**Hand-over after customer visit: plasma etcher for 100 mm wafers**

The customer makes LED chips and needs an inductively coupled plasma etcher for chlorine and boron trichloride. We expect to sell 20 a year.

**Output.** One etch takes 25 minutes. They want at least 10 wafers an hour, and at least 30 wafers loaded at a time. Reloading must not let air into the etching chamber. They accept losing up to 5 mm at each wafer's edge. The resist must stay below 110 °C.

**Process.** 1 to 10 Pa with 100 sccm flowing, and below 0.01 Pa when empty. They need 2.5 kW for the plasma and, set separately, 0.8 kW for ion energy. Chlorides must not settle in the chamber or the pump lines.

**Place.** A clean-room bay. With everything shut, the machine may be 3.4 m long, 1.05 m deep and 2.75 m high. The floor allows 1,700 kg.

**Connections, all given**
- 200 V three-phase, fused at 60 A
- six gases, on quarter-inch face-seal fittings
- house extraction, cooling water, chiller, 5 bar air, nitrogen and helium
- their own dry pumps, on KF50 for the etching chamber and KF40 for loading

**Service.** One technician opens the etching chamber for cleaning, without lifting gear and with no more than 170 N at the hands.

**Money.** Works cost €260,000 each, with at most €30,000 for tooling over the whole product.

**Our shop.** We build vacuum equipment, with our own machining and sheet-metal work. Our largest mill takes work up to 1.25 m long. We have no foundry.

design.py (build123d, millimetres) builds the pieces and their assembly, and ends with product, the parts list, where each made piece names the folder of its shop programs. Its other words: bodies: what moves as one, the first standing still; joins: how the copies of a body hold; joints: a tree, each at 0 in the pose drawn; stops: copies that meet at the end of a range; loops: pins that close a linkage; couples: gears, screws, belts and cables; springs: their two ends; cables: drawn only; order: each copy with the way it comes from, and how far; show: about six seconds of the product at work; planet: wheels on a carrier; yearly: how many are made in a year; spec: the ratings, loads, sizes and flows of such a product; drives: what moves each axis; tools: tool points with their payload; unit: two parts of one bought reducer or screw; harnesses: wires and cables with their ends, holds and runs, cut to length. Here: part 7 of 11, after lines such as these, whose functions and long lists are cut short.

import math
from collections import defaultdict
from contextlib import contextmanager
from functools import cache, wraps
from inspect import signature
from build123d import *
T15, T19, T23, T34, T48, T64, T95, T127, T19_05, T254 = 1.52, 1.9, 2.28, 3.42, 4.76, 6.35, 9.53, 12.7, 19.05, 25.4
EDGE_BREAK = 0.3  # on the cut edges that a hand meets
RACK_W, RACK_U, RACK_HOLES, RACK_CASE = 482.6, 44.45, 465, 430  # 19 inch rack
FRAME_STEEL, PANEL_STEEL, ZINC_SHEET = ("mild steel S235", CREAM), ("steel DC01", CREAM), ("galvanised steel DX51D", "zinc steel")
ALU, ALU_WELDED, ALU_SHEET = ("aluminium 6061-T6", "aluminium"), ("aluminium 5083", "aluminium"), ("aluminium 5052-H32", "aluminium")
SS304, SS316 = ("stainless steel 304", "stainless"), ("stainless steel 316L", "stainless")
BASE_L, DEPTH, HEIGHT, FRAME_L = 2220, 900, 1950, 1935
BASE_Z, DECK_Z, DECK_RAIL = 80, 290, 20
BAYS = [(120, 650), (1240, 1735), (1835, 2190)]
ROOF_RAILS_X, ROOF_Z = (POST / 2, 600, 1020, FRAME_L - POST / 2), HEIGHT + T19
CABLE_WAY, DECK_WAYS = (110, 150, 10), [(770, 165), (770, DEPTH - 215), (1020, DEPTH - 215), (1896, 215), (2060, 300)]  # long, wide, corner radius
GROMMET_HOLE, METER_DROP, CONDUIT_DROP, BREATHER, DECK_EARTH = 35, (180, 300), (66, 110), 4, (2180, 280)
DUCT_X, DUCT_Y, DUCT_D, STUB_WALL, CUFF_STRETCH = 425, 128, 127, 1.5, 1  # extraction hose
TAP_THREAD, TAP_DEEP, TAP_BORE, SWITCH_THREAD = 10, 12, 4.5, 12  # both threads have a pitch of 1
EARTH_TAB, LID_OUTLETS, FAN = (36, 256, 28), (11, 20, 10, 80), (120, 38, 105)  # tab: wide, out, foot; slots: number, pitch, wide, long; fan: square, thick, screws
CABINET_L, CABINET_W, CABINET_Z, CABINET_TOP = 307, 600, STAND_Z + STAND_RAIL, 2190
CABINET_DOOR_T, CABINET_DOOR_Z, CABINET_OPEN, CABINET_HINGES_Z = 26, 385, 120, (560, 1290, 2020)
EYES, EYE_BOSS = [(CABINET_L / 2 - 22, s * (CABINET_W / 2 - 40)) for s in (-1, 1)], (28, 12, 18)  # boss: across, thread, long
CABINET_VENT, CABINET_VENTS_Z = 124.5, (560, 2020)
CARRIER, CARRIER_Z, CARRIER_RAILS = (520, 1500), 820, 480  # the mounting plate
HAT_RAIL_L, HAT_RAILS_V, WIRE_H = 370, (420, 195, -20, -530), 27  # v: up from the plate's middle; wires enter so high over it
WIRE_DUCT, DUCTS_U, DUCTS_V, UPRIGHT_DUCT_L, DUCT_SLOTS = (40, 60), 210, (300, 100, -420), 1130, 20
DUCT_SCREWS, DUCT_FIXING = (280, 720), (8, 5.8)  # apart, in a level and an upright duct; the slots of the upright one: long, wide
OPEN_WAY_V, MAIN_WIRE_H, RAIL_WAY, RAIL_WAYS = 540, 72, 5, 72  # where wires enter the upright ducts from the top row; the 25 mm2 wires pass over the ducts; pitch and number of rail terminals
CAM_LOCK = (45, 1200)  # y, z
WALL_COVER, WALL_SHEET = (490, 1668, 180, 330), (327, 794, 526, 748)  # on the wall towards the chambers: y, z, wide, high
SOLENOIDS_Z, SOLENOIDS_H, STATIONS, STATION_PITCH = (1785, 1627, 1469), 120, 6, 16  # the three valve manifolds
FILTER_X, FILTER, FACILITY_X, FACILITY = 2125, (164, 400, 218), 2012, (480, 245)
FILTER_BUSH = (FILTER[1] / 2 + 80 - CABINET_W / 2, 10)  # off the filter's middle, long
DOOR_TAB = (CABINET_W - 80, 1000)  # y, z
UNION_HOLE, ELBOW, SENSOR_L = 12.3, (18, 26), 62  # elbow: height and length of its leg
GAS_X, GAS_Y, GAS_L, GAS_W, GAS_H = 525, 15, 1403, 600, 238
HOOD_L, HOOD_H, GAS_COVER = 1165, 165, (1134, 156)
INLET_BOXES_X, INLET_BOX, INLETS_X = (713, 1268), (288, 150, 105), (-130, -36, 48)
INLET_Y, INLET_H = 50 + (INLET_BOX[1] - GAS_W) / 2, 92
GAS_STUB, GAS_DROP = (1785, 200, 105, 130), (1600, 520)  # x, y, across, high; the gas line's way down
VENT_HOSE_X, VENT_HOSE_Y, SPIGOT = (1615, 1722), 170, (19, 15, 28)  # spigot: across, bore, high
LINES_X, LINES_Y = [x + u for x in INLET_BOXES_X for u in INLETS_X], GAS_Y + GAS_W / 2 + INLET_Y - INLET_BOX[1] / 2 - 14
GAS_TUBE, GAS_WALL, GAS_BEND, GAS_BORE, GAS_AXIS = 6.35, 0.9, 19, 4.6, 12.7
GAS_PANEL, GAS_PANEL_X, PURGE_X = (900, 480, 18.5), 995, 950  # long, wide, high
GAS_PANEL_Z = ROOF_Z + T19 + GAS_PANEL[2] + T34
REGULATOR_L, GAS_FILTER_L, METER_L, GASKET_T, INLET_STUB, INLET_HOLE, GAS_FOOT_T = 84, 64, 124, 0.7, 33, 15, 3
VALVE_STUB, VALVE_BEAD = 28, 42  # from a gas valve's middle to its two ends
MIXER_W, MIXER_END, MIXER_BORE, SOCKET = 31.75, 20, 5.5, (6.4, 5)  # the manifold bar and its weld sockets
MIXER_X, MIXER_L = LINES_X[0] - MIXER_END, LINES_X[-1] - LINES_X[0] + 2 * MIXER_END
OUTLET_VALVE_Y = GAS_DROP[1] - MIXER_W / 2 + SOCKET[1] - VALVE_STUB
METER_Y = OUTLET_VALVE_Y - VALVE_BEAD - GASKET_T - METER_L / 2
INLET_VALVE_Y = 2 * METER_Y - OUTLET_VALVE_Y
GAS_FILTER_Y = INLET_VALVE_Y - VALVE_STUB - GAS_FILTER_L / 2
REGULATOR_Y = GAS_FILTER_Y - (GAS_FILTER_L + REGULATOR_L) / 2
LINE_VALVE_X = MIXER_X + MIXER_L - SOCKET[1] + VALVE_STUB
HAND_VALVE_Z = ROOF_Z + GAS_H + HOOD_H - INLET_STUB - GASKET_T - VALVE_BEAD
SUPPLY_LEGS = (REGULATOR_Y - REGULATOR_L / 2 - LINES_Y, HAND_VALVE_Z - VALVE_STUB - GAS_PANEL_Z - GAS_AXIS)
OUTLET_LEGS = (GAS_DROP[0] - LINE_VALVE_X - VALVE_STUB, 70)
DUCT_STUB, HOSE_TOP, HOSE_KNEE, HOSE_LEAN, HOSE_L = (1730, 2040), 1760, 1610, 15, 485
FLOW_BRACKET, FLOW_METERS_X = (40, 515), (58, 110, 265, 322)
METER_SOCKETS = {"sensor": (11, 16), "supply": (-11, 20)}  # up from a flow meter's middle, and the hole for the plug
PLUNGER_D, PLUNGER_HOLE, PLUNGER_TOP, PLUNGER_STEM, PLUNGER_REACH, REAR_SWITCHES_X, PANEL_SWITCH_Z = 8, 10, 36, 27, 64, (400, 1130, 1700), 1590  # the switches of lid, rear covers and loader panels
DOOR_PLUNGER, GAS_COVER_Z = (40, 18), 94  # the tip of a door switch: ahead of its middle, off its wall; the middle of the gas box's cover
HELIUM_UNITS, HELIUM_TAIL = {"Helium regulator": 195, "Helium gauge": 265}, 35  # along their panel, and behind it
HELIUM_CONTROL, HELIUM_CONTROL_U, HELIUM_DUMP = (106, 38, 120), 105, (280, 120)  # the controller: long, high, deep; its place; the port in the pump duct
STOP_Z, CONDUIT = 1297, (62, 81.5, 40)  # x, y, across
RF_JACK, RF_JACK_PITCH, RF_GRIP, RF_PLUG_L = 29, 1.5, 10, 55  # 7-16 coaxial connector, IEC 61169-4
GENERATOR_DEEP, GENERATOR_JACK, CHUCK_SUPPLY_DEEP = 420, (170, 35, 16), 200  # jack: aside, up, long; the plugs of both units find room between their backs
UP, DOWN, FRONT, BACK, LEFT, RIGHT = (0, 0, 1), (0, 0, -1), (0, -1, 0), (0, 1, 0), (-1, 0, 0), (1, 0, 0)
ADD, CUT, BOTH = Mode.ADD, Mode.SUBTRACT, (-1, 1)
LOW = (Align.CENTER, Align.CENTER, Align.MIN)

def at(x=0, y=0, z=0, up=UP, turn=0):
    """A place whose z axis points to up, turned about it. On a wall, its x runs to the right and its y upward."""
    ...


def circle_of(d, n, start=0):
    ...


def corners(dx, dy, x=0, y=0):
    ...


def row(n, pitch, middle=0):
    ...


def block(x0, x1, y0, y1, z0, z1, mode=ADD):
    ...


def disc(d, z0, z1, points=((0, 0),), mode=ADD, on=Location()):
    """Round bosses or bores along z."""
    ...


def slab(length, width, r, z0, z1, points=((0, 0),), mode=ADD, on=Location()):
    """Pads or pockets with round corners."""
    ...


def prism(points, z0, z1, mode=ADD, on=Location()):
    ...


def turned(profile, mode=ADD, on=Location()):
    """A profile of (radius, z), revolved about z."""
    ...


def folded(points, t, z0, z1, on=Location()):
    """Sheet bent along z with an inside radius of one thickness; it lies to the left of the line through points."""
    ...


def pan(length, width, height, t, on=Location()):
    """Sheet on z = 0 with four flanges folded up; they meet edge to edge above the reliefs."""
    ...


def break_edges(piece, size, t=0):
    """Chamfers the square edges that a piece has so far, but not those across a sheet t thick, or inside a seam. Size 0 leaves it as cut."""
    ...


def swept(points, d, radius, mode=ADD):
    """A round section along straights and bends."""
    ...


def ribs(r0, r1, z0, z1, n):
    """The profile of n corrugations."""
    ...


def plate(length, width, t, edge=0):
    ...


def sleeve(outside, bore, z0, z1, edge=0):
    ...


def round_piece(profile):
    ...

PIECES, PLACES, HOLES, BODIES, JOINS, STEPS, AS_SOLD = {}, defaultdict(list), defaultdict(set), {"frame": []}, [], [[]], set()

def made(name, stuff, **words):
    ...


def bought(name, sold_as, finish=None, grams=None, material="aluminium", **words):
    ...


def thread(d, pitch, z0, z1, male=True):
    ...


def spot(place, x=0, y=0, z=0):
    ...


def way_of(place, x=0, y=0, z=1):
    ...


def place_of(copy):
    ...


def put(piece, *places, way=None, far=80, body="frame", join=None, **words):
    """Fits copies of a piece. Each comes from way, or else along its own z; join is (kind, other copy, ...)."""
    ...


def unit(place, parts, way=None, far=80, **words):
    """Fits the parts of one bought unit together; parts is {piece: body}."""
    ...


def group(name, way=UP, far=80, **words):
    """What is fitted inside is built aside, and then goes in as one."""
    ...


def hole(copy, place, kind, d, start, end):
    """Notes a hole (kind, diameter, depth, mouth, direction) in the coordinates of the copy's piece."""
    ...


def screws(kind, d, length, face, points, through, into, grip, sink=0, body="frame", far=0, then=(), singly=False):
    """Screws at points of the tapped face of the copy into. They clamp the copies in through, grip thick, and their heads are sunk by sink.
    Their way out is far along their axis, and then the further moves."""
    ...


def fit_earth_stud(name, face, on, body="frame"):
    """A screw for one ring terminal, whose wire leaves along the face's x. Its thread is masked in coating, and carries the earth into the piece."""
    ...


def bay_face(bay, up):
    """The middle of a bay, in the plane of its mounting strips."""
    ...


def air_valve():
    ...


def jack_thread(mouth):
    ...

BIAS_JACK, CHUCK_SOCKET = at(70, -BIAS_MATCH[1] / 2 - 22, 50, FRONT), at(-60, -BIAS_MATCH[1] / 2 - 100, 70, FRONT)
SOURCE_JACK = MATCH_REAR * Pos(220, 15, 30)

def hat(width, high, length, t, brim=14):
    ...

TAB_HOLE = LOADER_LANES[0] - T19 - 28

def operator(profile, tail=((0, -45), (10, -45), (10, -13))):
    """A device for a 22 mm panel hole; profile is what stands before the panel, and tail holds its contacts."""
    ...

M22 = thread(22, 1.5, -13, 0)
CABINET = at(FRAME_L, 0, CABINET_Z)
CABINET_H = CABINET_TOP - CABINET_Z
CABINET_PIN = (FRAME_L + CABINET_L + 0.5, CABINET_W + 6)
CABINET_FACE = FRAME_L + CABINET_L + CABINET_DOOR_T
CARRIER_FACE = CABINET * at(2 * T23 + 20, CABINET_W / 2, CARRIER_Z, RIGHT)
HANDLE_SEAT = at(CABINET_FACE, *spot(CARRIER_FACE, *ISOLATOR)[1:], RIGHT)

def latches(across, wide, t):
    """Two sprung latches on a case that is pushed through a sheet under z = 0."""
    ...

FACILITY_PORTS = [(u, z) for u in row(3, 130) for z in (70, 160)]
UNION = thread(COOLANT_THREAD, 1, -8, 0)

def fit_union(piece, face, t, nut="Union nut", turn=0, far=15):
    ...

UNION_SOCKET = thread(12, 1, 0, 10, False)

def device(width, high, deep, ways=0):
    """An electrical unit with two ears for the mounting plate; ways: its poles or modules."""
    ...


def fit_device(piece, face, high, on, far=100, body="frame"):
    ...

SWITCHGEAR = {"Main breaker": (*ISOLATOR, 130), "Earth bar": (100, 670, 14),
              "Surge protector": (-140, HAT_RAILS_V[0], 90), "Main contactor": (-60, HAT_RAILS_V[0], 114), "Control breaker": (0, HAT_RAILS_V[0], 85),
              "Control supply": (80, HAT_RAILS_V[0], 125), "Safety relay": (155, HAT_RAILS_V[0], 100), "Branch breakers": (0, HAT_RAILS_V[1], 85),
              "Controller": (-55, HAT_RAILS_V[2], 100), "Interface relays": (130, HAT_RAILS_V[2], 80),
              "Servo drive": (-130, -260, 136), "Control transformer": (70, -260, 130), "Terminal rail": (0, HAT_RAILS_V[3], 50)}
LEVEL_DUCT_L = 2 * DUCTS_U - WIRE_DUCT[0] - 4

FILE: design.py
def wire_duct(length):
    """Its fingers reach over the wires, and hold them without a lid."""
    x, high = WIRE_DUCT[0] / 2, WIRE_DUCT[1]
    half = [(x, 0), (x, high - 4), (x - 4, high), (6, high), (6, high - 1.6), (x - 4.7, high - 1.6), (x - 1.6, high - 4.7), (x - 1.6, 2)]
    with BuildPart() as duct:
        prism(half + [(-y, z) for y, z in half[::-1]], -length / 2, length / 2, on=at(up=RIGHT))
        with Locations(*[(u, 0, 10) for u in row(2 * int((length - DUCT_SLOTS) / 2 / DUCT_SLOTS) + 1, DUCT_SLOTS)]):
            Box(DUCT_SLOTS / 2, 2 * x, high, align=LOW, mode=CUT)
    return duct.part


@bought("Level duct", "slotted finger duct 40 x 60, 376 long", "grey plastic", 130, "PVC")
def make_level_duct():
    return wire_duct(LEVEL_DUCT_L)


@bought("Upright duct", "slotted finger duct 40 x 60, 1130 long", "grey plastic", 410, "PVC")
def make_upright_duct():
    whole = wire_duct(UPRIGHT_DUCT_L)
    with BuildPart() as duct:
        add(whole)
        with Locations(*[(v, 0, 10) for v in (OPEN_WAY_V, *DUCTS_V)]):
            Box(WIRE_DUCT[0], WIRE_DUCT[0], WIRE_DUCT[1], align=LOW, mode=CUT)  # fingers broken out where a bundle enters
        with BuildSketch():
            with GridLocations(DUCT_SCREWS[1], 0, 2, 1):
                SlotOverall(*DUCT_FIXING)
        extrude(amount=2, mode=CUT)
    return duct.part


def build_mounting_plate():
    carrier = put("Mounting plate", CARRIER_FACE * Pos(0, 0, -T23))
    rails = {v: put("Hat rail", CARRIER_FACE * Pos(0, v)) for v in HAT_RAILS_V}
    for rail in rails.values():
        screws("Button", 5, 8, place_of(rail), [(u, 0) for u in row(2, HAT_RAIL_L - 100)], [rail], carrier, 1)
    for piece, (u, v, high) in SWITCHGEAR.items():
        seat = CARRIER_FACE * Pos(u, v)
        if v in rails:
            put(piece, seat, join=("snap", rails[v]))
        elif piece == "Main breaker":
            screws("Cap", 4, 20, seat, [(s * 12.5, s * 45) for s in BOTH], [put(piece, seat)], carrier, 16, 46)
        elif piece == "Servo drive":
            fit_device(piece, seat, high, carrier, 180)
        else:
            screws("Button", 5, 8, seat, [(x, 0) for x in row(2, 148)] if piece == "Earth bar" else corners(126, 100), [put(piece, seat)], carrier, 3, far=140)
    for piece, span, seats in (("Level duct", DUCT_SCREWS[0], [at(0, v) for v in DUCTS_V]), ("Upright duct", DUCT_SCREWS[1], [at(s * DUCTS_U, turn=90) for s in BOTH])):
        for seat in [CARRIER_FACE * seat for seat in seats]:
            duct = put(piece, seat)
            screws("Button", 5, 8, seat, [(u, 0) for u in row(2, span)], [duct], carrier, 2, far=70)
    return carrier


def solenoid_manifold(stations, high):
    with BuildPart() as manifold:
        slab(110, high, 3, 0, 30)
        slab(40, high + 32, 3, 0, 3)
        for z in row(stations, STATION_PITCH):
            block(-35, 55, z - 7.5, z + 7.5, 30, 58)
            disc(10, 30, 44, [(-45, z)])
    return manifold.part


@bought("Valve manifold", f"solenoid valve manifold, {STATIONS} stations 5/2, 24 V", "#9aa0a8 plastic", 880)
def make_valve_manifold():
    return solenoid_manifold(STATIONS, SOLENOIDS_H)


@bought("Pilot manifold", "solenoid valve manifold, 14 stations 3/2, 24 V", "#9aa0a8 plastic", 1700)
def make_pilot_manifold():
    return solenoid_manifold(2 * len(LINES_X) + 2, 264)


@bought("Remote inputs", "remote input and output box 24 V with M12 sockets, each fused at 2 A, and sockets in series for the stop loop", "white plastic", 350, "ABS")
def make_remote_inputs():
    return device(130, 120, 42, 4)


@bought("Air unit", "filter and regulator G1/4 with gauge, 5 bar", "grey paint", 600)
def make_air_unit():
    with BuildPart() as air:
        slab(40, 92, 3, 0, 3)
        slab(110, 60, 4, 0, 70)
        disc(44, 30, 130, [(-28, 42)], on=at(up=FRONT))
        disc(36, -85, -30, [(28, 42)], on=at(up=FRONT))
        disc(42, 70, 90, [(28, 0)])
    return air.part

def build_cabinet():
    middle = CABINET * at(CABINET_L / 2, CABINET_W / 2)
    top = middle * Pos(0, 0, CABINET_H)
    with group("cabinet", RIGHT, 400):
        shell = put("Cabinet shell", CABINET)
        rails = [put("Plate rail", CABINET * at(T23 + 10, y, CARRIER_Z - CARRIER[1] / 2), way=RIGHT, far=320, join=("weld", shell)) for y in row(2, CARRIER_RAILS, CABINET_W / 2)]
        floor = put("Cabinet floor", middle, way=DOWN, join=("weld", shell))
        put("Wall sheet", at(FRAME_L, *WALL_SHEET[:2], LEFT), join=("weld", shell))
        with group("cabinet roof"):
            roof = put("Cabinet roof", top * Pos(0, 0, -T34), join=("weld", shell))
            put("Eye boss", *[top * at(x, y, -T34) for x, y in EYES], way=DOWN, join=("weld", roof))
            panel = put("Facility panel", at(FACILITY_X, CABINET_W - FACILITY[0] / 2 - 10, CABINET_TOP), join=("weld", roof))
        put("Eye bolt", *[top * Pos(x, y) for x, y in EYES])
        seat = at(FRAME_L, *WALL_COVER[:2], LEFT)
        screws("Button", 4, 8, seat, [(0, v) for v in row(2, WALL_COVER[3] - 24)], [put("Wall cover", seat)], shell, T15)
        for k, (u, z) in enumerate(FACILITY_PORTS):
            fit_union("Bulkhead fitting", place_of(panel) * at(-T23, up=LEFT) * Pos(u, z), T23, "Swivel elbow", (180, 150, 210)[k // 2])
        seat = at(FILTER_X, CABINET_W / 2 - FILTER_BUSH[0], CABINET_TOP)
        screws("Cap", 6, 10, seat, corners(80, FILTER[1] + 22), [put("Mains filter", seat)], roof, 3)
        with group("mounting plate", RIGHT, 320):
            carrier = build_mounting_plate()
        for rail, u in zip(rails, row(2, CARRIER_RAILS)):
            screws("Button", 5, 8, CARRIER_FACE * Pos(0, 0, -T23), [(u, z) for z in row(2, 1000, 100)], [carrier], rail, T23, far=300)
        put("Cable entry", at(*DECK_WAYS[-1], CABINET_Z + T34), path=[[0, 0, 30], [300, 0, 0]], join=("snap", floor))
        fit_device("Door switch", at(CABINET_FACE - T19 - DOOR_PLUNGER[0], 120, CABINET_TOP - T34, DOWN), 44, roof)
    for k, boss in enumerate(PLACES["Weld boss"][4:], 5):
        screws("Cap", 8, 14, boss, [(0, 0)], [floor], f"Weld boss-{k}", T34, then=[(0, (CABINET_W / 2 - boss.position.Y) / 10, 0), (400, 0, 0)])
    for piece, z, high in (*[("Valve manifold", z, SOLENOIDS_H) for z in SOLENOIDS_Z], ("Remote inputs", 1310, 120)):
        fit_device(piece, at(FRAME_L, 250, z, LEFT), high, shell)
    fit_device("Air unit", at(2120, CABINET_W, 1480, BACK), 60, shell)


def hang_cabinet_door():
    face = at(CABINET_FACE, *CAM_LOCK, RIGHT)
    with group("cabinet door", path=[[0, 25, 0], [80, 0, 0]]):
        door = put("Cabinet door", at(CABINET_FACE, CABINET_W / 2, (CABINET_TOP + CABINET_DOOR_Z) / 2, LEFT), body="cabinet door")
        tab = put("Fascia tab", at(CABINET_FACE - T19 - 28, *DOOR_TAB, BACK), way=LEFT, body="cabinet door", join=("weld", door))  # it takes the earth lead and holds the loop
        fit_earth_stud("door", place_of(tab) * at(TAB_HOLE, up=DOWN, turn=90), tab, "cabinet door")
        put("Filter fan", *[at(CABINET_FACE, CABINET_W / 2, z, RIGHT) for z in CABINET_VENTS_Z], body="cabinet door", join=("snap", door))  # in below, out above
        unit(face, {"Lock housing": "cabinet door", "Lock insert": "cabinet lock"})
        put("Isolator handle", HANDLE_SEAT, body="cabinet door")
        put("Panel nut", *[seat * at(z=-T19, up=DOWN) for seat in (face, HANDLE_SEAT)], body="cabinet door")
        put("Lock tongue", face, way=LEFT, body="cabinet lock")
    for z in CABINET_HINGES_Z:
        fixed, leaf = unit(at(*CABINET_PIN, z, DOWN), {"Cabinet hinge": "frame", "Cabinet hinge leaf": "cabinet door"}, BACK)
        side = at(CABINET_PIN[0], CABINET_W, z, BACK, 180)
        screws("Button", 4, 8, side, [(-17, u) for u in row(2, 40)], [fixed], "Cabinet shell-1", 3)
        screws("Button", 4, 8, side, [(13, u) for u in row(2, 40)], [leaf], door, 3, body="cabinet door")


# ======================================================================== gas box and roof
GAS = at(GAS_X + GAS_L / 2, GAS_Y + GAS_W / 2, ROOF_Z)
HOOD_X = (HOOD_L - GAS_L) / 2
GAS_REAR, GAS_ENTRY, EXHAUST_TAP = at(0, GAS_W / 2, 0, BACK), (-300, 130), (-560, 170)
GAS_WAY = at(z=GAS_AXIS, up=RIGHT)
BOX_SWITCH, HOOD_SWITCH = (at(inset + T19 - length / 2, inset + DOOR_PLUNGER[0] - GAS_W / 2, z, RIGHT, 180) for length, inset, z in ((GAS_L, 0, GAS_COVER_Z), (HOOD_L, 6, -HOOD_H / 2)))


def plunger_hole(switch):
    disc(PLUNGER_HOLE, -T19, 0, mode=CUT, on=switch * at(DOOR_PLUNGER[0], 0, DOOR_PLUNGER[1], RIGHT))


def in_gas_box(x, y):
    return x - GAS.position.X, y - GAS.position.Y


@made("Gas box", PANEL_STEEL)
def make_gas_box(edge=EDGE_BREAK):
    with BuildPart() as box:
        pan(GAS_L, GAS_W, GAS_H, T19)
        slab(GAS_COVER[0] - 50, GAS_COVER[1] - 50, 5, 0, GAS_W, [(HOOD_X - 9, GAS_COVER_Z)], CUT, at(up=FRONT))
        slab(80, 6, 2.9, -T19, 0, [(u, z) for u in row(3, 100, 500) for z in row(3, 16, 70)], CUT, GAS_REAR)  # air inlets
        break_edges(box, edge, T19)
        plunger_hole(BOX_SWITCH)
        disc(GROMMET_HOLE, 0, T19, [in_gas_box(*GAS_DROP)], CUT)
        disc(GROMMET_HOLE, -T19, 0, [GAS_ENTRY], CUT, GAS_REAR)
        disc(UNION_HOLE, -T19, 0, [EXHAUST_TAP], CUT, GAS_REAR)
    return box.part


@made("Gas box top", PANEL_STEEL)
def make_gas_box_top():
    with BuildPart() as top:
        pan(GAS_L - 2 * T19, GAS_W - 2 * T19 - 0.4, 25, T19, at(up=DOWN))
        slab(HOOD_L - 40, GAS_W - 40, 20, -T19, 0, [(HOOD_X, 0)], CUT)
        disc(GAS_STUB[2] - 6, -T19, 0, [in_gas_box(*GAS_STUB[:2])], CUT)
        disc(SPIGOT[1], -T19, 0, [in_gas_box(VENT_HOSE_X[1], VENT_HOSE_Y)], CUT)
    return top.part


@made("Gas hood", PANEL_STEEL)
def make_gas_hood(edge=EDGE_BREAK):
    with BuildPart() as hood:
        pan(HOOD_L - 12, GAS_W - 12, HOOD_H, T19, at(up=DOWN))
        slab(HOOD_L - 70, HOOD_H - 64, 5, 0, GAS_W, [(0, -HOOD_H / 2)], CUT, at(up=FRONT))
        break_edges(hood, edge, T19)
        slab(INLET_BOX[0] - 40, INLET_BOX[1] - 40, 10, -T19, 0, [(x - GAS_X - HOOD_L / 2, INLET_Y) for x in INLET_BOXES_X], CUT)
        disc(INLET_HOLE, -T19, 0, [in_gas_box(x - HOOD_X, LINES_Y) for x in LINES_X], CUT)
        plunger_hole(HOOD_SWITCH)
        disc(SPIGOT[1], -T19, 0, [in_gas_box(VENT_HOSE_X[0] - HOOD_X, VENT_HOSE_Y)], CUT)
    return hood.part


@made("Hose spigot", FRAME_STEEL)
def make_hose_spigot():
    r, bore, high = SPIGOT[0] / 2, SPIGOT[1] / 2, SPIGOT[2]
    return round_piece([(bore, 0), (r + 2.5, 0), (r + 2.5, 3), (r + 0.5, 3), (r, high - 3), (r - 1, high), (bore, high)])  # the hose is pushed onto its taper


@made("Gas box cover", PANEL_STEEL)
def make_gas_box_cover(edge=EDGE_BREAK):
    return plate(*GAS_COVER, T15, edge)


@made("Hood cover", PANEL_STEEL)
def make_hood_cover(edge=EDGE_BREAK):
    return plate(HOOD_L - 2, HOOD_H - 4, T15, edge)


@made("Inlet box", PANEL_STEEL)
def make_inlet_box(edge=EDGE_BREAK):
    with BuildPart() as box:
        pan(*INLET_BOX, T15)
        break_edges(box, edge, T15)
    return box.part


@bought("Gas inlet", "long bulkhead union, face seal 1/4 male at both ends", "stainless", 95, "stainless steel 316L", threads=thread(14.29, 1.411, 4.8 - INLET_STUB, 0) + thread(14.29, 1.411, INLET_H - 15.7, INLET_H - 4.8))
def make_gas_inlet():
    nose = [(7.145, -4.8), (6.1, -4.8), (6.1, -0.4), (4.5, -0.4), (4.15, 0), (3.7, 0), (3.3, -0.4), (0, -0.4)]  # face seal 1/4 male
    with BuildPart() as stub:
        turned([*[(r, -INLET_STUB - z) for r, z in nose[::-1]], (7.145, 0), (4, 0), (4, INLET_H - 24), (7.145, INLET_H - 24), *[(r, INLET_H + z) for r, z in nose]])
        for z, high in ((0, 8), (24, 22), (INLET_H - 24, 8.3)):
            prism(circle_of(20, 6), z, z + high)
        disc(GAS_BORE, -INLET_STUB, INLET_H, mode=CUT)
    return stub.part


@bought("Inlet nut", "bulkhead nut 9/16-18 for face seal 1/4", "stainless", 5, "stainless steel 316", threads=thread(14.29, 1.411, 0, 5, False))
def make_inlet_nut():
    with BuildPart() as nut:
        prism(circle_of(22, 6), 0, 5)
        disc(14.29, 0, 5, mode=CUT)
    return nut.part


@bought("Inlet cap", "blanking cap for face seal 1/4", "stainless", 25, "stainless steel 316L", threads=thread(14.29, 1.411, -14, 0, False))
def make_inlet_cap():
    with BuildPart() as cap:
        prism(circle_of(22, 6), -14, 7)
        disc(14.29, -14, 0, mode=CUT)
    return cap.part


@made("Gas box stub", PANEL_STEEL)
def make_gas_box_stub():
    return sleeve(GAS_STUB[2], GAS_STUB[2] - 2 * STUB_WALL, 0, GAS_STUB[3])


@made("Gas panel", SS304)
def make_gas_panel():
    length, width, high = GAS_PANEL
    return hat(width, high, length, T34, 24)


def gas_tube(legs):
    """A tube along x that turns up."""
    path = [(0, 0, 0), (legs[0], 0, 0), (legs[0], 0, legs[1])]
    with BuildPart() as tube:
        swept(path, GAS_TUBE, GAS_BEND)
        swept(path, GAS_TUBE - 2 * GAS_WALL, GAS_BEND, CUT)
    return tube.part


@made("Supply tube", SS316)
def make_supply_tube():
    return gas_tube(SUPPLY_LEGS)


@made("Outlet tube", SS316)
def make_outlet_tube():
    return gas_tube(OUTLET_LEGS)


MIXER_PORTS = [x - MIXER_X for x in sorted([*LINES_X, PURGE_X])]


@made("Gas manifold", SS316)
def make_gas_manifold():
    side, ports = at(z=GAS_AXIS, up=FRONT), [(x, 0) for x in MIXER_PORTS]
    with BuildPart() as bar:
        block(0, MIXER_L, -MIXER_W / 2, MIXER_W / 2, 0, 2 * GAS_AXIS)
        disc(MIXER_BORE, MIXER_END - 4, MIXER_L, mode=CUT, on=GAS_WAY)
        disc(SOCKET[0], MIXER_L - SOCKET[1], MIXER_L, mode=CUT, on=GAS_WAY)
        disc(GAS_BORE, 0, MIXER_W / 2, ports, CUT, side)
        disc(SOCKET[0], MIXER_W / 2 - SOCKET[1], MIXER_W / 2, ports, CUT, side)
    return bar.part


def weld_ends(x0, x1):
    disc(GAS_TUBE, x0, x1, on=GAS_WAY)
    disc(GAS_BORE, x0, x1, mode=CUT, on=GAS_WAY)


def face_seal_thread(x0, x1, male=True):
    return {"male": male, "d": 14.29, "pitch": 1.411, "from": [x0, 0, GAS_AXIS], "to": [x1, 0, GAS_AXIS]}


@bought("Gas regulator", "gas pressure regulator 1/4 with outlet gauge and foot plate, weld ends, 0.1 to 2 bar", "stainless", 860, "stainless steel 316L")
def make_gas_regulator():
    dial = at(0, -41, 62, LEFT)
    with BuildPart() as regulator:
        slab(64, 64, 6, 0, GAS_FOOT_T)
        turned([(0, 0), (22, 0), (22, 34), (19, 44), (19, 70), (8, 82), (8, 95), (25, 95), (25, 121), (21, 125), (0, 125)])
        prism(circle_of(50, 6), 26, 38)  # bonnet nut
        disc(8, 95, 125, circle_of(54, 8), CUT)  # grip of the knob
        swept([(0, -15, GAS_AXIS), (0, dial.position.Y, GAS_AXIS), spot(dial)], 8, 12)
        turned([(0, -9), (18, -9), (18, 9), (16, 9), (16, 8), (0, 8)], on=dial)
        weld_ends(-REGULATOR_L / 2, REGULATOR_L / 2)
    return regulator.part


@bought("Gas filter", "inline gas filter 1/4, weld ends, 15 slm, 3 nm", "stainless", 90, "stainless steel 316L")
def make_gas_filter():
    with BuildPart() as can:
        turned([(0, -21), (5, -21), (10.5, -17), (10.5, 17), (5, 21), (0, 21)], on=GAS_WAY)
        weld_ends(-GAS_FILTER_L / 2, GAS_FILTER_L / 2)
    return can.part


PILOT_PORT = 86


def diaphragm_valve():
    """Air opens it and its spring shuts it."""
    block(-14.25, 14.25, -14.25, 14.25, 1.5, 24)
    turned([(0, 24), (13, 24), (13, 34), (9, 34), (9, 40), (17, 40), (17, 71), (15, 73), (4.5, 73), (4.5, PILOT_PORT), (2, PILOT_PORT), (2, PILOT_PORT - 1), (0, PILOT_PORT - 1)])


def face_seal_socket():
    """The two ends of a valve: a weld end, and a face seal 1/4 female whose nut turns on the gland."""
    bead = GAS_WAY * Pos(0, 0, VALVE_BEAD)
    disc(8.9, 14, VALVE_BEAD, on=GAS_WAY)
    prism(circle_of(22, 6), -7.9, 12.7, on=bead)
    turned([(0, -0.4), (3.3, -0.4), (3.7, 0), (4.15, 0), (4.5, -0.4), (6.15, -0.4), (6.15, 3), (7.145, 3), (7.145, 12.7), (0, 12.7)], CUT, bead)
    turned([(2.8, 0), (5.95, 0), (5.95, GASKET_T), (2.8, GASKET_T)], on=bead)  # the metal gasket is clipped on the gland and drawn in one with it
    weld_ends(-VALVE_STUB, VALVE_BEAD - 0.4)


VALVE_NUT = [face_seal_thread(VALVE_BEAD + 12.7, VALVE_BEAD + 3, False)]


@bought("Gas valve", "gas diaphragm valve 1/4, weld end and female face seal with retained gasket, air to open", "stainless", 260, "stainless steel 316L", threads=VALVE_NUT)
def make_gas_valve():
    with BuildPart() as valve:
        diaphragm_valve()
        face_seal_socket()
    return valve.part


@bought("Hand valve", "gas diaphragm valve 1/4, weld end and female face seal with retained gasket, quarter-turn knob for a padlock", "stainless", 250, "stainless steel 316L", threads=VALVE_NUT)
def make_hand_valve():
    with BuildPart() as valve:
        block(-14.25, 14.25, -14.25, 14.25, 1.5, 24)
        turned([(0, 24), (13, 24), (13, 34), (9, 34), (9, 40), (14, 40), (14, 54), (0, 54)])
        slab(28, 6, 2, 54, 72)
        disc(7, -3, 3, [(0, 63)], CUT, at(up=FRONT))
        face_seal_socket()
    return valve.part


@bought("Line valve", "gas diaphragm valve 1/4, weld ends, air to open", "stainless", 230, "stainless steel 316L")
def make_line_valve():
    with BuildPart() as valve:
        diaphragm_valve()
        weld_ends(-VALVE_STUB, VALVE_STUB)
    return valve.part


def face_seal_nose(on):
    """Face seal 1/4 male, with its bead on z = 0."""
    turned([(0, -22), (7.145, -22), (7.145, -4.8), (6.1, -4.8), (6.1, -0.4), (4.5, -0.4), (4.15, 0), (3.7, 0), (3.3, -0.4), (0, -0.4)], on=on)
    prism(circle_of(18.3, 6), -22, -15.7, on=on)


@bought("Flow controller", "mass flow controller 1/4 face seal, 0.1 slm, 28.5 wide, on its foot plate", "grey paint", 900, "stainless steel 316",
        threads=[face_seal_thread(s * (METER_L / 2 - 4.8), s * (METER_L / 2 - 15.7)) for s in BOTH])
def make_flow_controller():
    with BuildPart() as meter:
        block(-40, 40, -14.25, 14.25, 0, 29.4)
        slab(60, 56, 3, 0, GAS_FOOT_T)
        slab(78, 27.5, 2, 29.4, 122)
        block(-15.5, 15.5, -6.25, 6.25, 122, 128)
        for turn in (0, 180):
            face_seal_nose(Rot(0, 0, turn) * GAS_WAY * Pos(0, 0, METER_L / 2))
        disc(GAS_BORE, -METER_L / 2, METER_L / 2, mode=CUT, on=GAS_WAY)
    return meter.part


CHECK_VALVE_L = 70


@bought("Purge check valve", "check valve, face seal 1/4 male to tube fitting 10, opens at 0.2 bar", "stainless", 110, "stainless steel 316L", threads=thread(14.29, 1.411, 4.8, 15.7))
def make_purge_check_valve():
    with BuildPart() as valve:
        face_seal_nose(at(up=DOWN))
        disc(20, 22, 52)
        disc(14, 52, 58)
        prism(circle_of(22, 6), 58, CHECK_VALVE_L)
        disc(GAS_BORE, 0, CHECK_VALVE_L, mode=CUT)
    return valve.part


def on_line(x, y, turn=90):
    return at(x, y, GAS_PANEL_Z, turn=turn)


def build_gas_panel():
    """The lines are welded on the bench, and meet inlets and flow controllers at face seals; all screws come from above.
    Before a line is opened, its hand valve is locked, and it is filled with nitrogen and pumped out in turns through the manifold."""
    panel = put("Gas panel", at(GAS_PANEL_X, GAS.position.Y, ROOF_Z + T19, turn=90))
    for x in LINES_X:
        screws("Button", 4, 8, on_line(x, METER_Y), corners(40, 43)[::3], [put("Flow controller", on_line(x, METER_Y))], panel, GAS_FOOT_T)
    with group("gas manifold", BACK, 60):
        mixer = put("Gas manifold", on_line(MIXER_X, GAS_DROP[1], 0))
        purge = put("Gas valve", *[on_line(x, OUTLET_VALVE_Y, -90) for x in (*LINES_X, PURGE_X)], way=FRONT, join=("weld", mixer))
        last = put("Line valve", on_line(LINE_VALVE_X, GAS_DROP[1], 0), way=RIGHT, join=("weld", mixer))
        put("Outlet tube", place_of(last) * at(VALVE_STUB, 0, GAS_AXIS, DOWN), way=RIGHT, join=("weld", last))
        put("Purge check valve", place_of(purge) * GAS_WAY * Pos(0, 0, VALVE_BEAD + GASKET_T))
    screws("Cap", 5, 35, place_of(mixer), [(x, 9) for x in row(2, 660, MIXER_L / 2)], [mixer], panel, 2 * GAS_AXIS)
    for k, x in enumerate(LINES_X, 1):
        with group(f"gas line {k}", FRONT, 60):
            valve = put("Gas valve", on_line(x, INLET_VALVE_Y))
            can = put("Gas filter", on_line(x, GAS_FILTER_Y), way=FRONT, join=("weld", valve))
            regulator = put("Gas regulator", on_line(x, REGULATOR_Y), way=FRONT, join=("weld", can))
            tube = put("Supply tube", on_line(x, REGULATOR_Y, -90) * Pos(REGULATOR_L / 2, 0, GAS_AXIS), way=FRONT, join=("weld", regulator))
            put("Hand valve", at(x - GAS_AXIS, LINES_Y, HAND_VALVE_Z, RIGHT, 90), way=UP, join=("weld", tube))
        screws("Button", 5, 8, place_of(regulator), corners(52, 52)[::3], [regulator], panel, GAS_FOOT_T)
    fit_device("Pilot manifold", on_line(PURGE_X + 90, 260, 0), 264, panel)
    return panel


@bought("Exhaust switch", "differential pressure switch 20 to 300 Pa, stem M12 x 1, 24 V", "grey plastic", 120, "PA6", threads=UNION)
def make_exhaust_switch():
    return round_piece([(2, 0), (2, -10), (6, -10), (6, 0), (11, 0), (11, 6), (29, 8), (29, 22), (22, 24), (22, 44), (0, 44), (0, 0)])


FLOW_FOLD = [(8, 0), (46, 0), (46, 45), (26, 100)]


@made("Flow meter bracket", PANEL_STEEL)
def make_flow_meter_bracket(edge=EDGE_BREAK):
    with BuildPart() as bracket:
        folded(FLOW_FOLD, T19, 0, FLOW_BRACKET[1] - FLOW_BRACKET[0], at(up=RIGHT))
        break_edges(bracket, edge, T19)
    return bracket.part


@bought("Flow meter", "water flow monitor with display, 24 V", "white plastic", 83, "ABS")
def make_flow_meter():
    with BuildPart() as meter:
        slab(36, 40, 3, 0, 30)
        slab(26, 16, 1, 29, 30, [(0, 6)], CUT)  # display
        slab(6, 4, 1, 30, 30.8, [(x, -11) for x in row(3, 9)])  # keys
    return meter.part


def fit_box_switch(face, on, *out):
    """Its plunger goes through the front wall from behind."""
    switch = put("Door switch", face, path=[(0, 20, 0), way_of(face, z=10), *out])
    screws("Button", 4, 8, face, [(0, v) for v in row(2, 62)], [switch], on, 3, far=34, then=[(0, 20, 0), *out])


def build_gas_box():
    rim = GAS * Pos(0, 0, GAS_H)
    box = put("Gas box", GAS)
    screws("Button", 4, 8, GAS, corners(GAS_L - 220, GAS_W - 140)[2:], [box], "Roof-1", T19)
    put("Grommet", at(*GAS_DROP, ROOF_Z + T19), GAS * GAS_REAR * Pos(*GAS_ENTRY), join=("snap", box))
    fit_union("Exhaust switch", GAS * GAS_REAR * Pos(*EXHAUST_TAP), T19)
    with group("gas panel", UP, 300):
        panel = build_gas_panel()
    screws("Button", 4, 8, place_of(panel) * Pos(0, 0, -T19), corners(GAS_PANEL[1] + 30, GAS_PANEL[0] - 200), [panel, box], "Roof-1", T19 + T34)
    fit_box_switch(GAS * BOX_SWITCH, box, (0, 0, GAS_H))
    crown = rim * Pos(HOOD_X, 0, HOOD_H)
    with group("gas hood"):
        top = put("Gas box top", rim)
        hood = put("Gas hood", crown, join=("weld", top))
        put("Gas box stub", at(*GAS_STUB[:2], rim.position.Z), join=("weld", top))
        y, z = GAS.position.Y + INLET_Y, crown.position.Z
        put("Inlet box", *[at(x, y, z + INLET_BOX[2], DOWN) for x in INLET_BOXES_X], way=UP, join=("weld", hood))
        for x, sheet in zip(VENT_HOSE_X, (hood, top)):
            put("Hose spigot", at(x, VENT_HOSE_Y, place_of(sheet).position.Z), join=("weld", sheet))
        fit_box_switch(crown * HOOD_SWITCH, hood, (150, 150, 0), (0, 0, -HOOD_H))
        for x in LINES_X:
            fit_union("Gas inlet", at(x, LINES_Y, z), T19, "Inlet nut", far=INLET_STUB + 5)  # the hand valves' nuts are turned through the hood's opening
        put("Inlet cap", *[inlet * Pos(0, 0, INLET_H) for inlet in PLACES["Gas inlet"]])
    screws("Button", 4, 8, rim * at(T19 - GAS_L / 2, 0, -14, LEFT), [(u, 0) for u in row(2, 400)], [box], top, T19)
    screws("Button", 4, 8, rim * at(0, GAS_W / 2 - T19 - 0.2, -14, BACK), [(u, 0) for u in row(3, 600)], [box], top, T19 + 0.2)
    face = GAS * at(HOOD_X - 9, -GAS_W / 2, GAS_COVER_Z, FRONT)
    screws("Button", 4, 8, face, [(u, z) for u in row(3, GAS_COVER[0] / 2 - 11) for z in row(2, GAS_COVER[1] - 24)], [put("Gas box cover", face)], box, T15)
    face = crown * at(0, 6 - GAS_W / 2, -HOOD_H / 2, FRONT)
    screws("Button", 4, 8, face, corners(HOOD_L - 46, HOOD_H - 34) + [(0, 17 - HOOD_H / 2)], [put("Hood cover", face)], hood, T15)
    seat = at(FLOW_BRACKET[0], 0, ROOF_Z)
    bracket = put("Flow meter bracket", seat)
    screws("Button", 5, 8, seat * Pos(0, 0, -T19), [(130, 18), (400, 18)], [bracket, "Roof-1"], "Front top rail-1", 2 * T19)
    (y0, z0), (y1, z1) = FLOW_FOLD[2:]
    for x in FLOW_METERS_X:
        face = at(x, (y0 + y1) / 2, ROOF_Z + (z0 + z1) / 2, tuple(Vector(0, z0 - z1, y1 - y0).normalized())) * Pos(0, 4, T19)
        meter = put("Flow meter", face)
        screws("Button", 3, 10, face * at(up=DOWN), [(u, 0) for u in row(2, 20)], [bracket], meter, T19)
        for v, d in METER_SOCKETS.values():
            hole(bracket, face * Pos(0, v), "clear", d, 0, T19)


# ======================================================================== racks, controllers and fittings on the frame
def rack_front(units, depth):
    """The panel of a 19 inch unit on z = 0, with its case behind."""
    slab(RACK_W, units * RACK_U - 0.8, 2, 0, 3)
    slab(RACK_CASE, units * RACK_U - 4, 2, -depth, 0)


def rack_handles(span):
    for x in row(2, 440):
        swept([(x, -span / 2, 2), (x, -span / 2, 36), (x, span / 2, 36), (x, span / 2, 2)], 8, 12)


CHUCK_SUPPLY = "bipolar chuck supply 3U, 2 x 1500 V 2 mA, 100 V 60 W"
CHUCK_METERS = [(-5, 26), (71, 26)]


@bought("Chuck supply", CHUCK_SUPPLY, "#34383f paint", 9100)
def make_chuck_supply():
    with BuildPart() as supply:
        rack_front(3, CHUCK_SUPPLY_DEEP)
        rack_handles(100)
        slab(50, 34, 2, 3, 9, [(-71, 14)])  # timer
        slab(58, 48, 2, 3, 14, CHUCK_METERS)  # meters
        slab(52, 28, 1, 13, 14, [(x, y + 7) for x, y in CHUCK_METERS], CUT)
        disc(8, 14, 15, [(x, y - 15) for x, y in CHUCK_METERS])
        disc(22, 3, 24, [(141, -14), (185, -14)])  # voltage dials
        disc(10, 3, 11, [(-180, -20), (-180, -45), (-135, -30), (-70, -35), (-5, -30), (50, -30)])
    return supply.part


RF_OUTLETS = {"Source generator": at(-GENERATOR_JACK[0], GENERATOR_JACK[1], -GENERATOR_DEEP - GENERATOR_JACK[2], DOWN),
              "Bias generator": at(*GENERATOR_JACK[:2], -GENERATOR_DEEP - GENERATOR_JACK[2], DOWN)}


def generator(units, jack):
    high = units * RACK_U
    with BuildPart() as case:
        rack_front(units, GENERATOR_DEEP)
        disc(RF_JACK, -GENERATOR_JACK[2], 0, on=jack)
        rack_handles(high - 40)
        slab(70, high / 2 - 30, 2, 1, 3, [(x, -high / 4 + 5) for x in row(5, 78)], CUT)  # air inlets
        slab(130, 30, 2, 1, 3, [(0, high / 4)], CUT)  # display
        disc(10, 3, 6, [(x, high / 4) for x in row(4, 22, 130)])
    return case.part


@bought("Source generator", "RF generator 4U, 13.56 MHz 3 kW, 50 ohm, water cooled, 200 V 4500 W", "#cfd2c6 paint", 32000, threads=jack_thread(RF_OUTLETS["Source generator"]))
def make_source_generator():
    return generator(4, RF_OUTLETS["Source generator"])


@bought("Bias generator", "RF generator 3U, 13.56 MHz 1 kW, 50 ohm, 200 V 1600 W", "#cfd2c6 paint", 18000, threads=jack_thread(RF_OUTLETS["Bias generator"]))
def make_bias_generator():
    return generator(3, RF_OUTLETS["Bias generator"])


HEATER_CUTS = [(x, 0) for x in row(6, 64)]
METER_CUTS = [(-114, 18), (-60, 18), (-60, -52), (108, 46)]


def controller_panel(width, high, cuts, edge):
    with BuildPart() as panel:
        slab(width, high, 2, 0, T19)
        break_edges(panel, edge, T19)
        slab(45.2, 45.2, 0.3, 0, T19, cuts, CUT)  # 48 x 48 instruments
    return panel.part


@made("Heater panel", ("steel DC01", "#cfc9ae paint"))
def make_heater_panel(edge=EDGE_BREAK):
    return controller_panel(RACK_W, 2 * RACK_U - 0.8, HEATER_CUTS, edge)


@made("Meter panel", ("steel DC01", "#b9b6bd paint"))
def make_meter_panel(edge=EDGE_BREAK):
    return controller_panel(BAYS[2][1] - BAYS[2][0] - 8, 4 * RACK_U - 0.8, METER_CUTS, edge)


@bought("Temperature controller", "short panel temperature controller 48 x 48 x 70, snap-in, 200 V, screw terminals, relay output 3 A from its own supply", "#23222e plastic", 115, "PC")
def make_temperature_controller():
    with BuildPart() as case:
        slab(48, 48, 1.5, 0, 6)
        slab(44.8, 44.8, 1, -70, 0)
        slab(40, 26, 1, 5.5, 6, [(0, 7)], CUT)
        slab(7, 5, 1, 6, 6.8, [(x, -16) for x in row(4, 10)])
        latches(44.8, 20, T19)
    return case.part


def bench_case(width, high, depth):
    """A case that stands on y = 0 with its front on z = 0."""
    slab(width, high, 3, -depth, 0, [(0, high / 2)])

PUMP_CONTROL, VALVE_CONTROL = "turbo pump controller, 200 V 900 W", "pressure controller for the pendulum valve, half rack, 24 V 60 W"


@bought("Pump controller", PUMP_CONTROL, "#b7bbc6 paint", 9000)
def make_pump_controller():
    with BuildPart() as case:
        bench_case(250, 158, 228)
        block(-90, 90, 0, 4, 0, 16)  # fixing lug
        slab(228, 132, 3, -1.5, 0, [(0, 79)], CUT)
        disc(14, -1.5, 2.5, [(x, 78) for x in row(4, 26, -18)] + [(x, 56) for x in row(2, 26, 8)])
        disc(8, -1.5, 1, [(-96, 122), (100, 22)])
        slab(88, 18, 1, -3.5, 0, [(-14, 108)], CUT)  # display
    return case.part


@bought("Valve controller", VALVE_CONTROL, "#c9cbb0 paint", 4500)
def make_valve_controller():
    with BuildPart() as case:
        bench_case(200, 188, 290)
        slab(11, 8, 1, 0, 4, [(x, z) for x in row(3, 20, 48) for z in row(3, 16, 146)])  # keys
        for wide, x, z, slots in ((162, -2, 86, 4), (130, -18, 40, 7)):  # grilles
            slab(wide, 6 * slots + 2, 1, -2, 0, [(x, z)], CUT)
            slab(wide - 6, 3, 1, -6, 0, [(x, level) for level in row(slots, 6, z)], CUT)
        slab(24, 22, 1, 0, 5, [(68, 38)])  # mains switch
        disc(6, 0, 3, [(68, 58)])  # its lamp
        slab(100, 56, 2, 0, 2, [(-36, 147)])
        slab(94, 50, 1, -2, 2, [(-36, 147)], CUT)  # display
        disc(7, 0, 2, [(x, z) for x in row(2, 184) for z in (36, 66, 130)] + [(x, 106) for x in row(2, 60, 42)])  # screw heads
    return case.part


@bought("Robot controller", "robot controller with two servo drives, 200 V 600 W", "#8f8e92 paint", 7000, "steel DC01")
def make_robot_controller():
    with BuildPart() as case:
        bench_case(336, 116, 200)
        block(-90, 90, 0, 4, 0, 16)  # fixing lug
        slab(80, 14, 2, -8, 0, [(-68, 72)], CUT)  # pendant socket
        disc(12, 0, 4, [(-122, 72)])
        disc(6, 0, 1.5, [(x, 12) for x in row(2, 56, -122)])  # screw heads
    return case.part


@made("Fan bracket", ("steel DC01", "black paint"))
def make_fan_bracket():
    with BuildPart() as bracket:
        folded([(0, 365), (0, 0), (40, 0)], T23, -62, 62, at(up=RIGHT))
        disc(114, -5, 5, [(0, 300)], CUT, at(up=FRONT))
    return bracket.part


@made("Duct stub", SS304)
def make_duct_stub(edge=EDGE_BREAK):
    return sleeve(DUCT_D, DUCT_D - 2 * STUB_WALL, 0, DUCT_STUB[1] - DUCT_STUB[0], edge)


HOSE_END = at(z=HOSE_KNEE - HOSE_TOP) * Rot(0, -HOSE_LEAN, 0) * Pos(0, 0, -HOSE_L)


@bought("Extraction hose", "flexible extraction hose 127, TPE, with cuffs and an air flow probe 24 V, 640 long", "#cbc6b2 plastic", 700, "TPE")
def make_extraction_hose():
    r, path = DUCT_D / 2, [(0, 0, 0), (0, 0, HOSE_KNEE - HOSE_TOP), tuple(HOSE_END.position)]
    with BuildPart() as hose:
        swept(path, DUCT_D + 4, 70)
        turned([(r + 1, -30), (r + 5, -34), (r + 5, -98), (r + 1, -100)])  # cuff
        turned([(r + 1, -138), *ribs(r + 1.5, r + 6, -138, -102, 3), (r + 1, -102)])
        turned([(r + 1, HOSE_L - 122), *ribs(r + 1.5, r + 6, HOSE_L - 122, HOSE_L - 14, 9), (r + 1, HOSE_L - 14)], on=HOSE_END)
        swept(path, DUCT_D - CUFF_STRETCH, 70, CUT)
    return hose.part


@bought("Hose clip", "worm drive hose clip 120 to 140", "stainless", 45, "stainless steel 304")
def make_hose_clip():
    with BuildPart() as clip:
        disc(DUCT_D + 6, -6, 6)
        block(-14, 14, -DUCT_D / 2 - 14, 0, -7, 7)
        disc(DUCT_D + 4, -7, 7, mode=CUT)
    return clip.part


@made("Cable hanger", SS304)
def make_cable_hanger(edge=EDGE_BREAK):
    with BuildPart() as hanger:
        folded([(0, 36), (0, 0), (312, 0)], T48, -10, 10, at(up=FRONT))
        break_edges(hanger, edge, T48)
    return hanger.part


@made("Stop bracket", PANEL_STEEL)
def make_stop_bracket():
    with BuildPart() as bracket:
        folded([(0, 34), (0, 0), (74, 0)], T19, -48, 48)
        disc(22.3, -5, 5, [(37, 0)], CUT, at(up=FRONT))
    return bracket.part


@bought("Conduit clip", "P-clip 40, nylon", "white plastic", 8, "PA6")
def make_conduit_clip():
    r = CONDUIT[2] / 2
    with BuildPart() as clip:
        disc(2 * r + 3, -9, 9)
        block(-42, 0, -r - 1.5, -r + 1.5, -9, 9)
        disc(2 * r, -9, 9, mode=CUT)
    return clip.part


@bought("Work lamp", "tube lamp 500 long, 100 V 15 W", "white plastic", 450, "PC")
def make_work_lamp():
    with BuildPart() as lamp:
        slab(40, 532, 3, 0, 3)
        slab(44, 500, 3, 0, 14)
        disc(24, -235, 235, [(0, 22)], on=at(up=FRONT))
    return lamp.part


@bought("Cover switch", "inductive cover interlock switch 24 x 44, 2 NC, 24 V", "stainless", 60, "zinc")
def make_cover_switch():
    return device(24, 44, 30)


# Coolant out and back, water out and back, helium, and nitrogen twice; each with the fitting for its line's tube, what stands behind it, and the turn of that
WATER_PORTS = {**{(60, z): ("Bulkhead fitting", "Flow sensor", 180) for z in (-250, -190, -50, 270)},
               (60, 320): ("Gas bulkhead", "Swivel elbow", 180), (-40, -200): ("Bulkhead fitting", "Swivel elbow", -90), (-40, 160): ("Gas bulkhead", "Swivel tee", -90)}


@made("Water box", SS304)
def make_water_box(edge=EDGE_BREAK):
    with BuildPart() as box:
        pan(200, 690, 125, T19, at(up=DOWN))
        slab(100, 100, 10, 0, 345, [(15, -60)], CUT, at(up=BACK))  # the supply tubes come in from above
        break_edges(box, edge, T19)
        disc(UNION_HOLE, -5, 5, list(WATER_PORTS), CUT)
    return box.part


@bought("Flow sensor", "vortex flow sensor 0.5 to 10 l/min, female M12 x 1 to push-in 10, 24 V", "black plastic", 95, "PPS-GF40", threads=UNION_SOCKET)
def make_flow_sensor():
    with BuildPart() as sensor:
        prism(circle_of(19.6, 6), 0, 12)
        slab(34, 26, 3, 12, 48, [(5, 0)])
        disc(17, 48, SENSOR_L)
        disc(10, 22, 30, on=at(z=38, up=RIGHT))  # plug
        disc(12, 0, 10, mode=CUT)
        disc(8, 0, SENSOR_L, mode=CUT)
    return sensor.part


@made("Helium panel", ALU_SHEET)
def make_helium_panel(edge=EDGE_BREAK):
    with BuildPart() as panel:
        slab(330, 70, 4, 0, T23, [(135, 0)])
        break_edges(panel, edge, T23)
        disc(22.3, 0, T23, [(u, 0) for u in HELIUM_UNITS.values()], CUT)
    return panel.part


@bought("Helium gauge", "pressure gauge 50 on a tee, back entry, panel thread M22", "white paint", 110, "brass C360", threads=M22)
def make_helium_gauge():
    return operator([(26, 0), (26, 24), (23, 24), (23, 21), (0, 21)], [(0, -HELIUM_TAIL), (10, -HELIUM_TAIL), (10, -13)])


@bought("Helium regulator", "miniature pressure regulator, panel thread M22", "black plastic", 150, "PA6", threads=M22)
def make_helium_regulator():
    """It feeds the controller at 0.5 bar."""
    return operator([(18, 0), (18, 14), (12, 16), (12, 24), (16, 24), (15, 46), (0, 46)], [(0, -HELIUM_TAIL), (10, -HELIUM_TAIL), (10, -13)])


HELIUM_IN, HELIUM_OUT = (at(x, -HELIUM_CONTROL[1] / 2, -24, FRONT) * Rot(0, 0, -90) for x in row(2, -64))
HELIUM_NECK, HELIUM_LEG = 14, (34, 14)  # the two fittings of its valve: out, high


@bought("Helium controller", "backside helium unit: absolute pressure controller 0.1 to 2.6 kPa with capacitance sensor, flow meter 20 sccm and air-operated three-way dump valve, 24 V 5 W", "grey paint", 1220, "stainless steel 316L")
def make_helium_controller():
    """It holds 1 kPa over vacuum under the tray. Too much flow shows that the tray is not clamped, and stops the process.
    Air joins the chuck to it only while a tray is held. The valve's spring joins the chuck to the pump duct, which empties it in 2 s before it lets go."""
    (length, high, deep), (out, level) = HELIUM_CONTROL, HELIUM_LEG
    with BuildPart() as valve:
        air_valve()
        for side in (LEFT, RIGHT):
            prism(circle_of(16.2, 6), 0, out, on=at(z=level, up=side))
        disc(GAS_TUBE, -out, out, mode=CUT, on=at(z=level, up=RIGHT))
    with BuildPart() as controller:
        block(-length / 2, length / 2, -high / 2, high / 2, -40, 0)
        slab(length - 2, high - 1, 2, -deep, -40)
        block(-6.25, 6.25, -15.5, 15.5, -deep - 6, -deep)  # socket
        prism(circle_of(16.2, 6), 0, 20, on=HELIUM_IN)
        disc(22, 0, HELIUM_NECK, on=HELIUM_OUT)
        add(HELIUM_OUT * Pos(0, 0, HELIUM_NECK) * valve.part)
        disc(TAP_BORE, -high / 2, 20, mode=CUT, on=HELIUM_IN)
        disc(TAP_BORE, -high / 2, HELIUM_NECK + level, mode=CUT, on=HELIUM_OUT)
        disc(TAP_BORE + 1, -36, 36, mode=CUT, on=at(z=HELIUM_IN.position.Z, up=RIGHT))
    return controller.part


@bought("Panel nut", "panel nut M22 x 1.5", "nickel", 10, "brass C360", threads=thread(22, 1.5, 0, 5, False))
def make_panel_nut():
    return sleeve(30, 22, 0, 5)


def fit_controllers(panel, cuts):
    put("Temperature controller", *[place_of(panel) * Pos(x, y, T19) for x, y in cuts], join=("snap", panel))


def fit_rack(piece, face, rows, strips, span=RACK_HOLES, grip=3):
    for s, strip in zip((1, -1), strips):
        screws("Button", 5, 8, face, [(s * span / 2, z) for z in row(2, rows)], [piece], strip, grip)


def build_racks():
    """The generators go in first, and are plugged through the front bays."""
    fit_rack(put("Source generator", bay_face(0, BACK), far=500), bay_face(0, BACK), 101.6, ("Wide rack strip-3", "Wide rack strip-4"))
    fit_rack(put("Bias generator", bay_face(1, BACK), far=500), bay_face(1, BACK), 57.15, ("Rack strip-3", "Rack strip-4"))
    for piece, jack in {**RF_OUTLETS, "Source match": SOURCE_JACK, "Bias match": BIAS_JACK}.items():
        put("RF plug", place_of(piece + "-1") * jack, far=RF_GRIP + 5, body="lid" if piece == "Source match" else "frame")
    face = bay_face(0, FRONT)
    fit_rack(put("Chuck supply", face, far=400), face, 57.15, ("Wide rack strip-1", "Wide rack strip-2"))
    for k, z in enumerate(row(2, 2 * RACK_U), 1):
        face = bay_face(1, FRONT) * Pos(0, z)
        with group(f"heater panel {k}", FRONT, 150):
            panel = put("Heater panel", face)
            fit_controllers(panel, HEATER_CUTS)
        fit_rack(panel, face, 76.2, ("Rack strip-1", "Rack strip-2"), grip=T19)
    face = bay_face(2, FRONT)
    with group("meter panel", FRONT, 150):
        panel = put("Meter panel", face)
        fit_controllers(panel, METER_CUTS)
    fit_rack(panel, face, 165.1, ("Rack strip-5", "Rack strip-6"), RACK_HOLES + BAYS[2][1] - BAYS[2][0] - BAYS[1][1] + BAYS[1][0], T19)


def fit_deck_units():
    for piece, x, y in (("Robot controller", 380, 160), ("Pump controller", 1662, 65)):
        case = put(piece, at(x, y, DECK_Z, FRONT), far=400)
        screws("Button", 4, 8, at(x - 30, y - 9, DECK_Z), [(u, 0) for u in row(2, 90)], [case], "Deck-1", 4)
    seat = at(1655, 297, DECK_Z)
    with group("pump fan", UP, 700):
        bracket, face = put("Fan bracket", seat), seat * at(z=300, up=FRONT)
        screws("Button", 4, 12, face * at(up=DOWN), corners(FAN[2], FAN[2]), [bracket], put("Fan", face), T23)
    screws("Button", 5, 8, seat, [(u, 24) for u in row(2, 90)], [bracket], "Deck-1", T23)
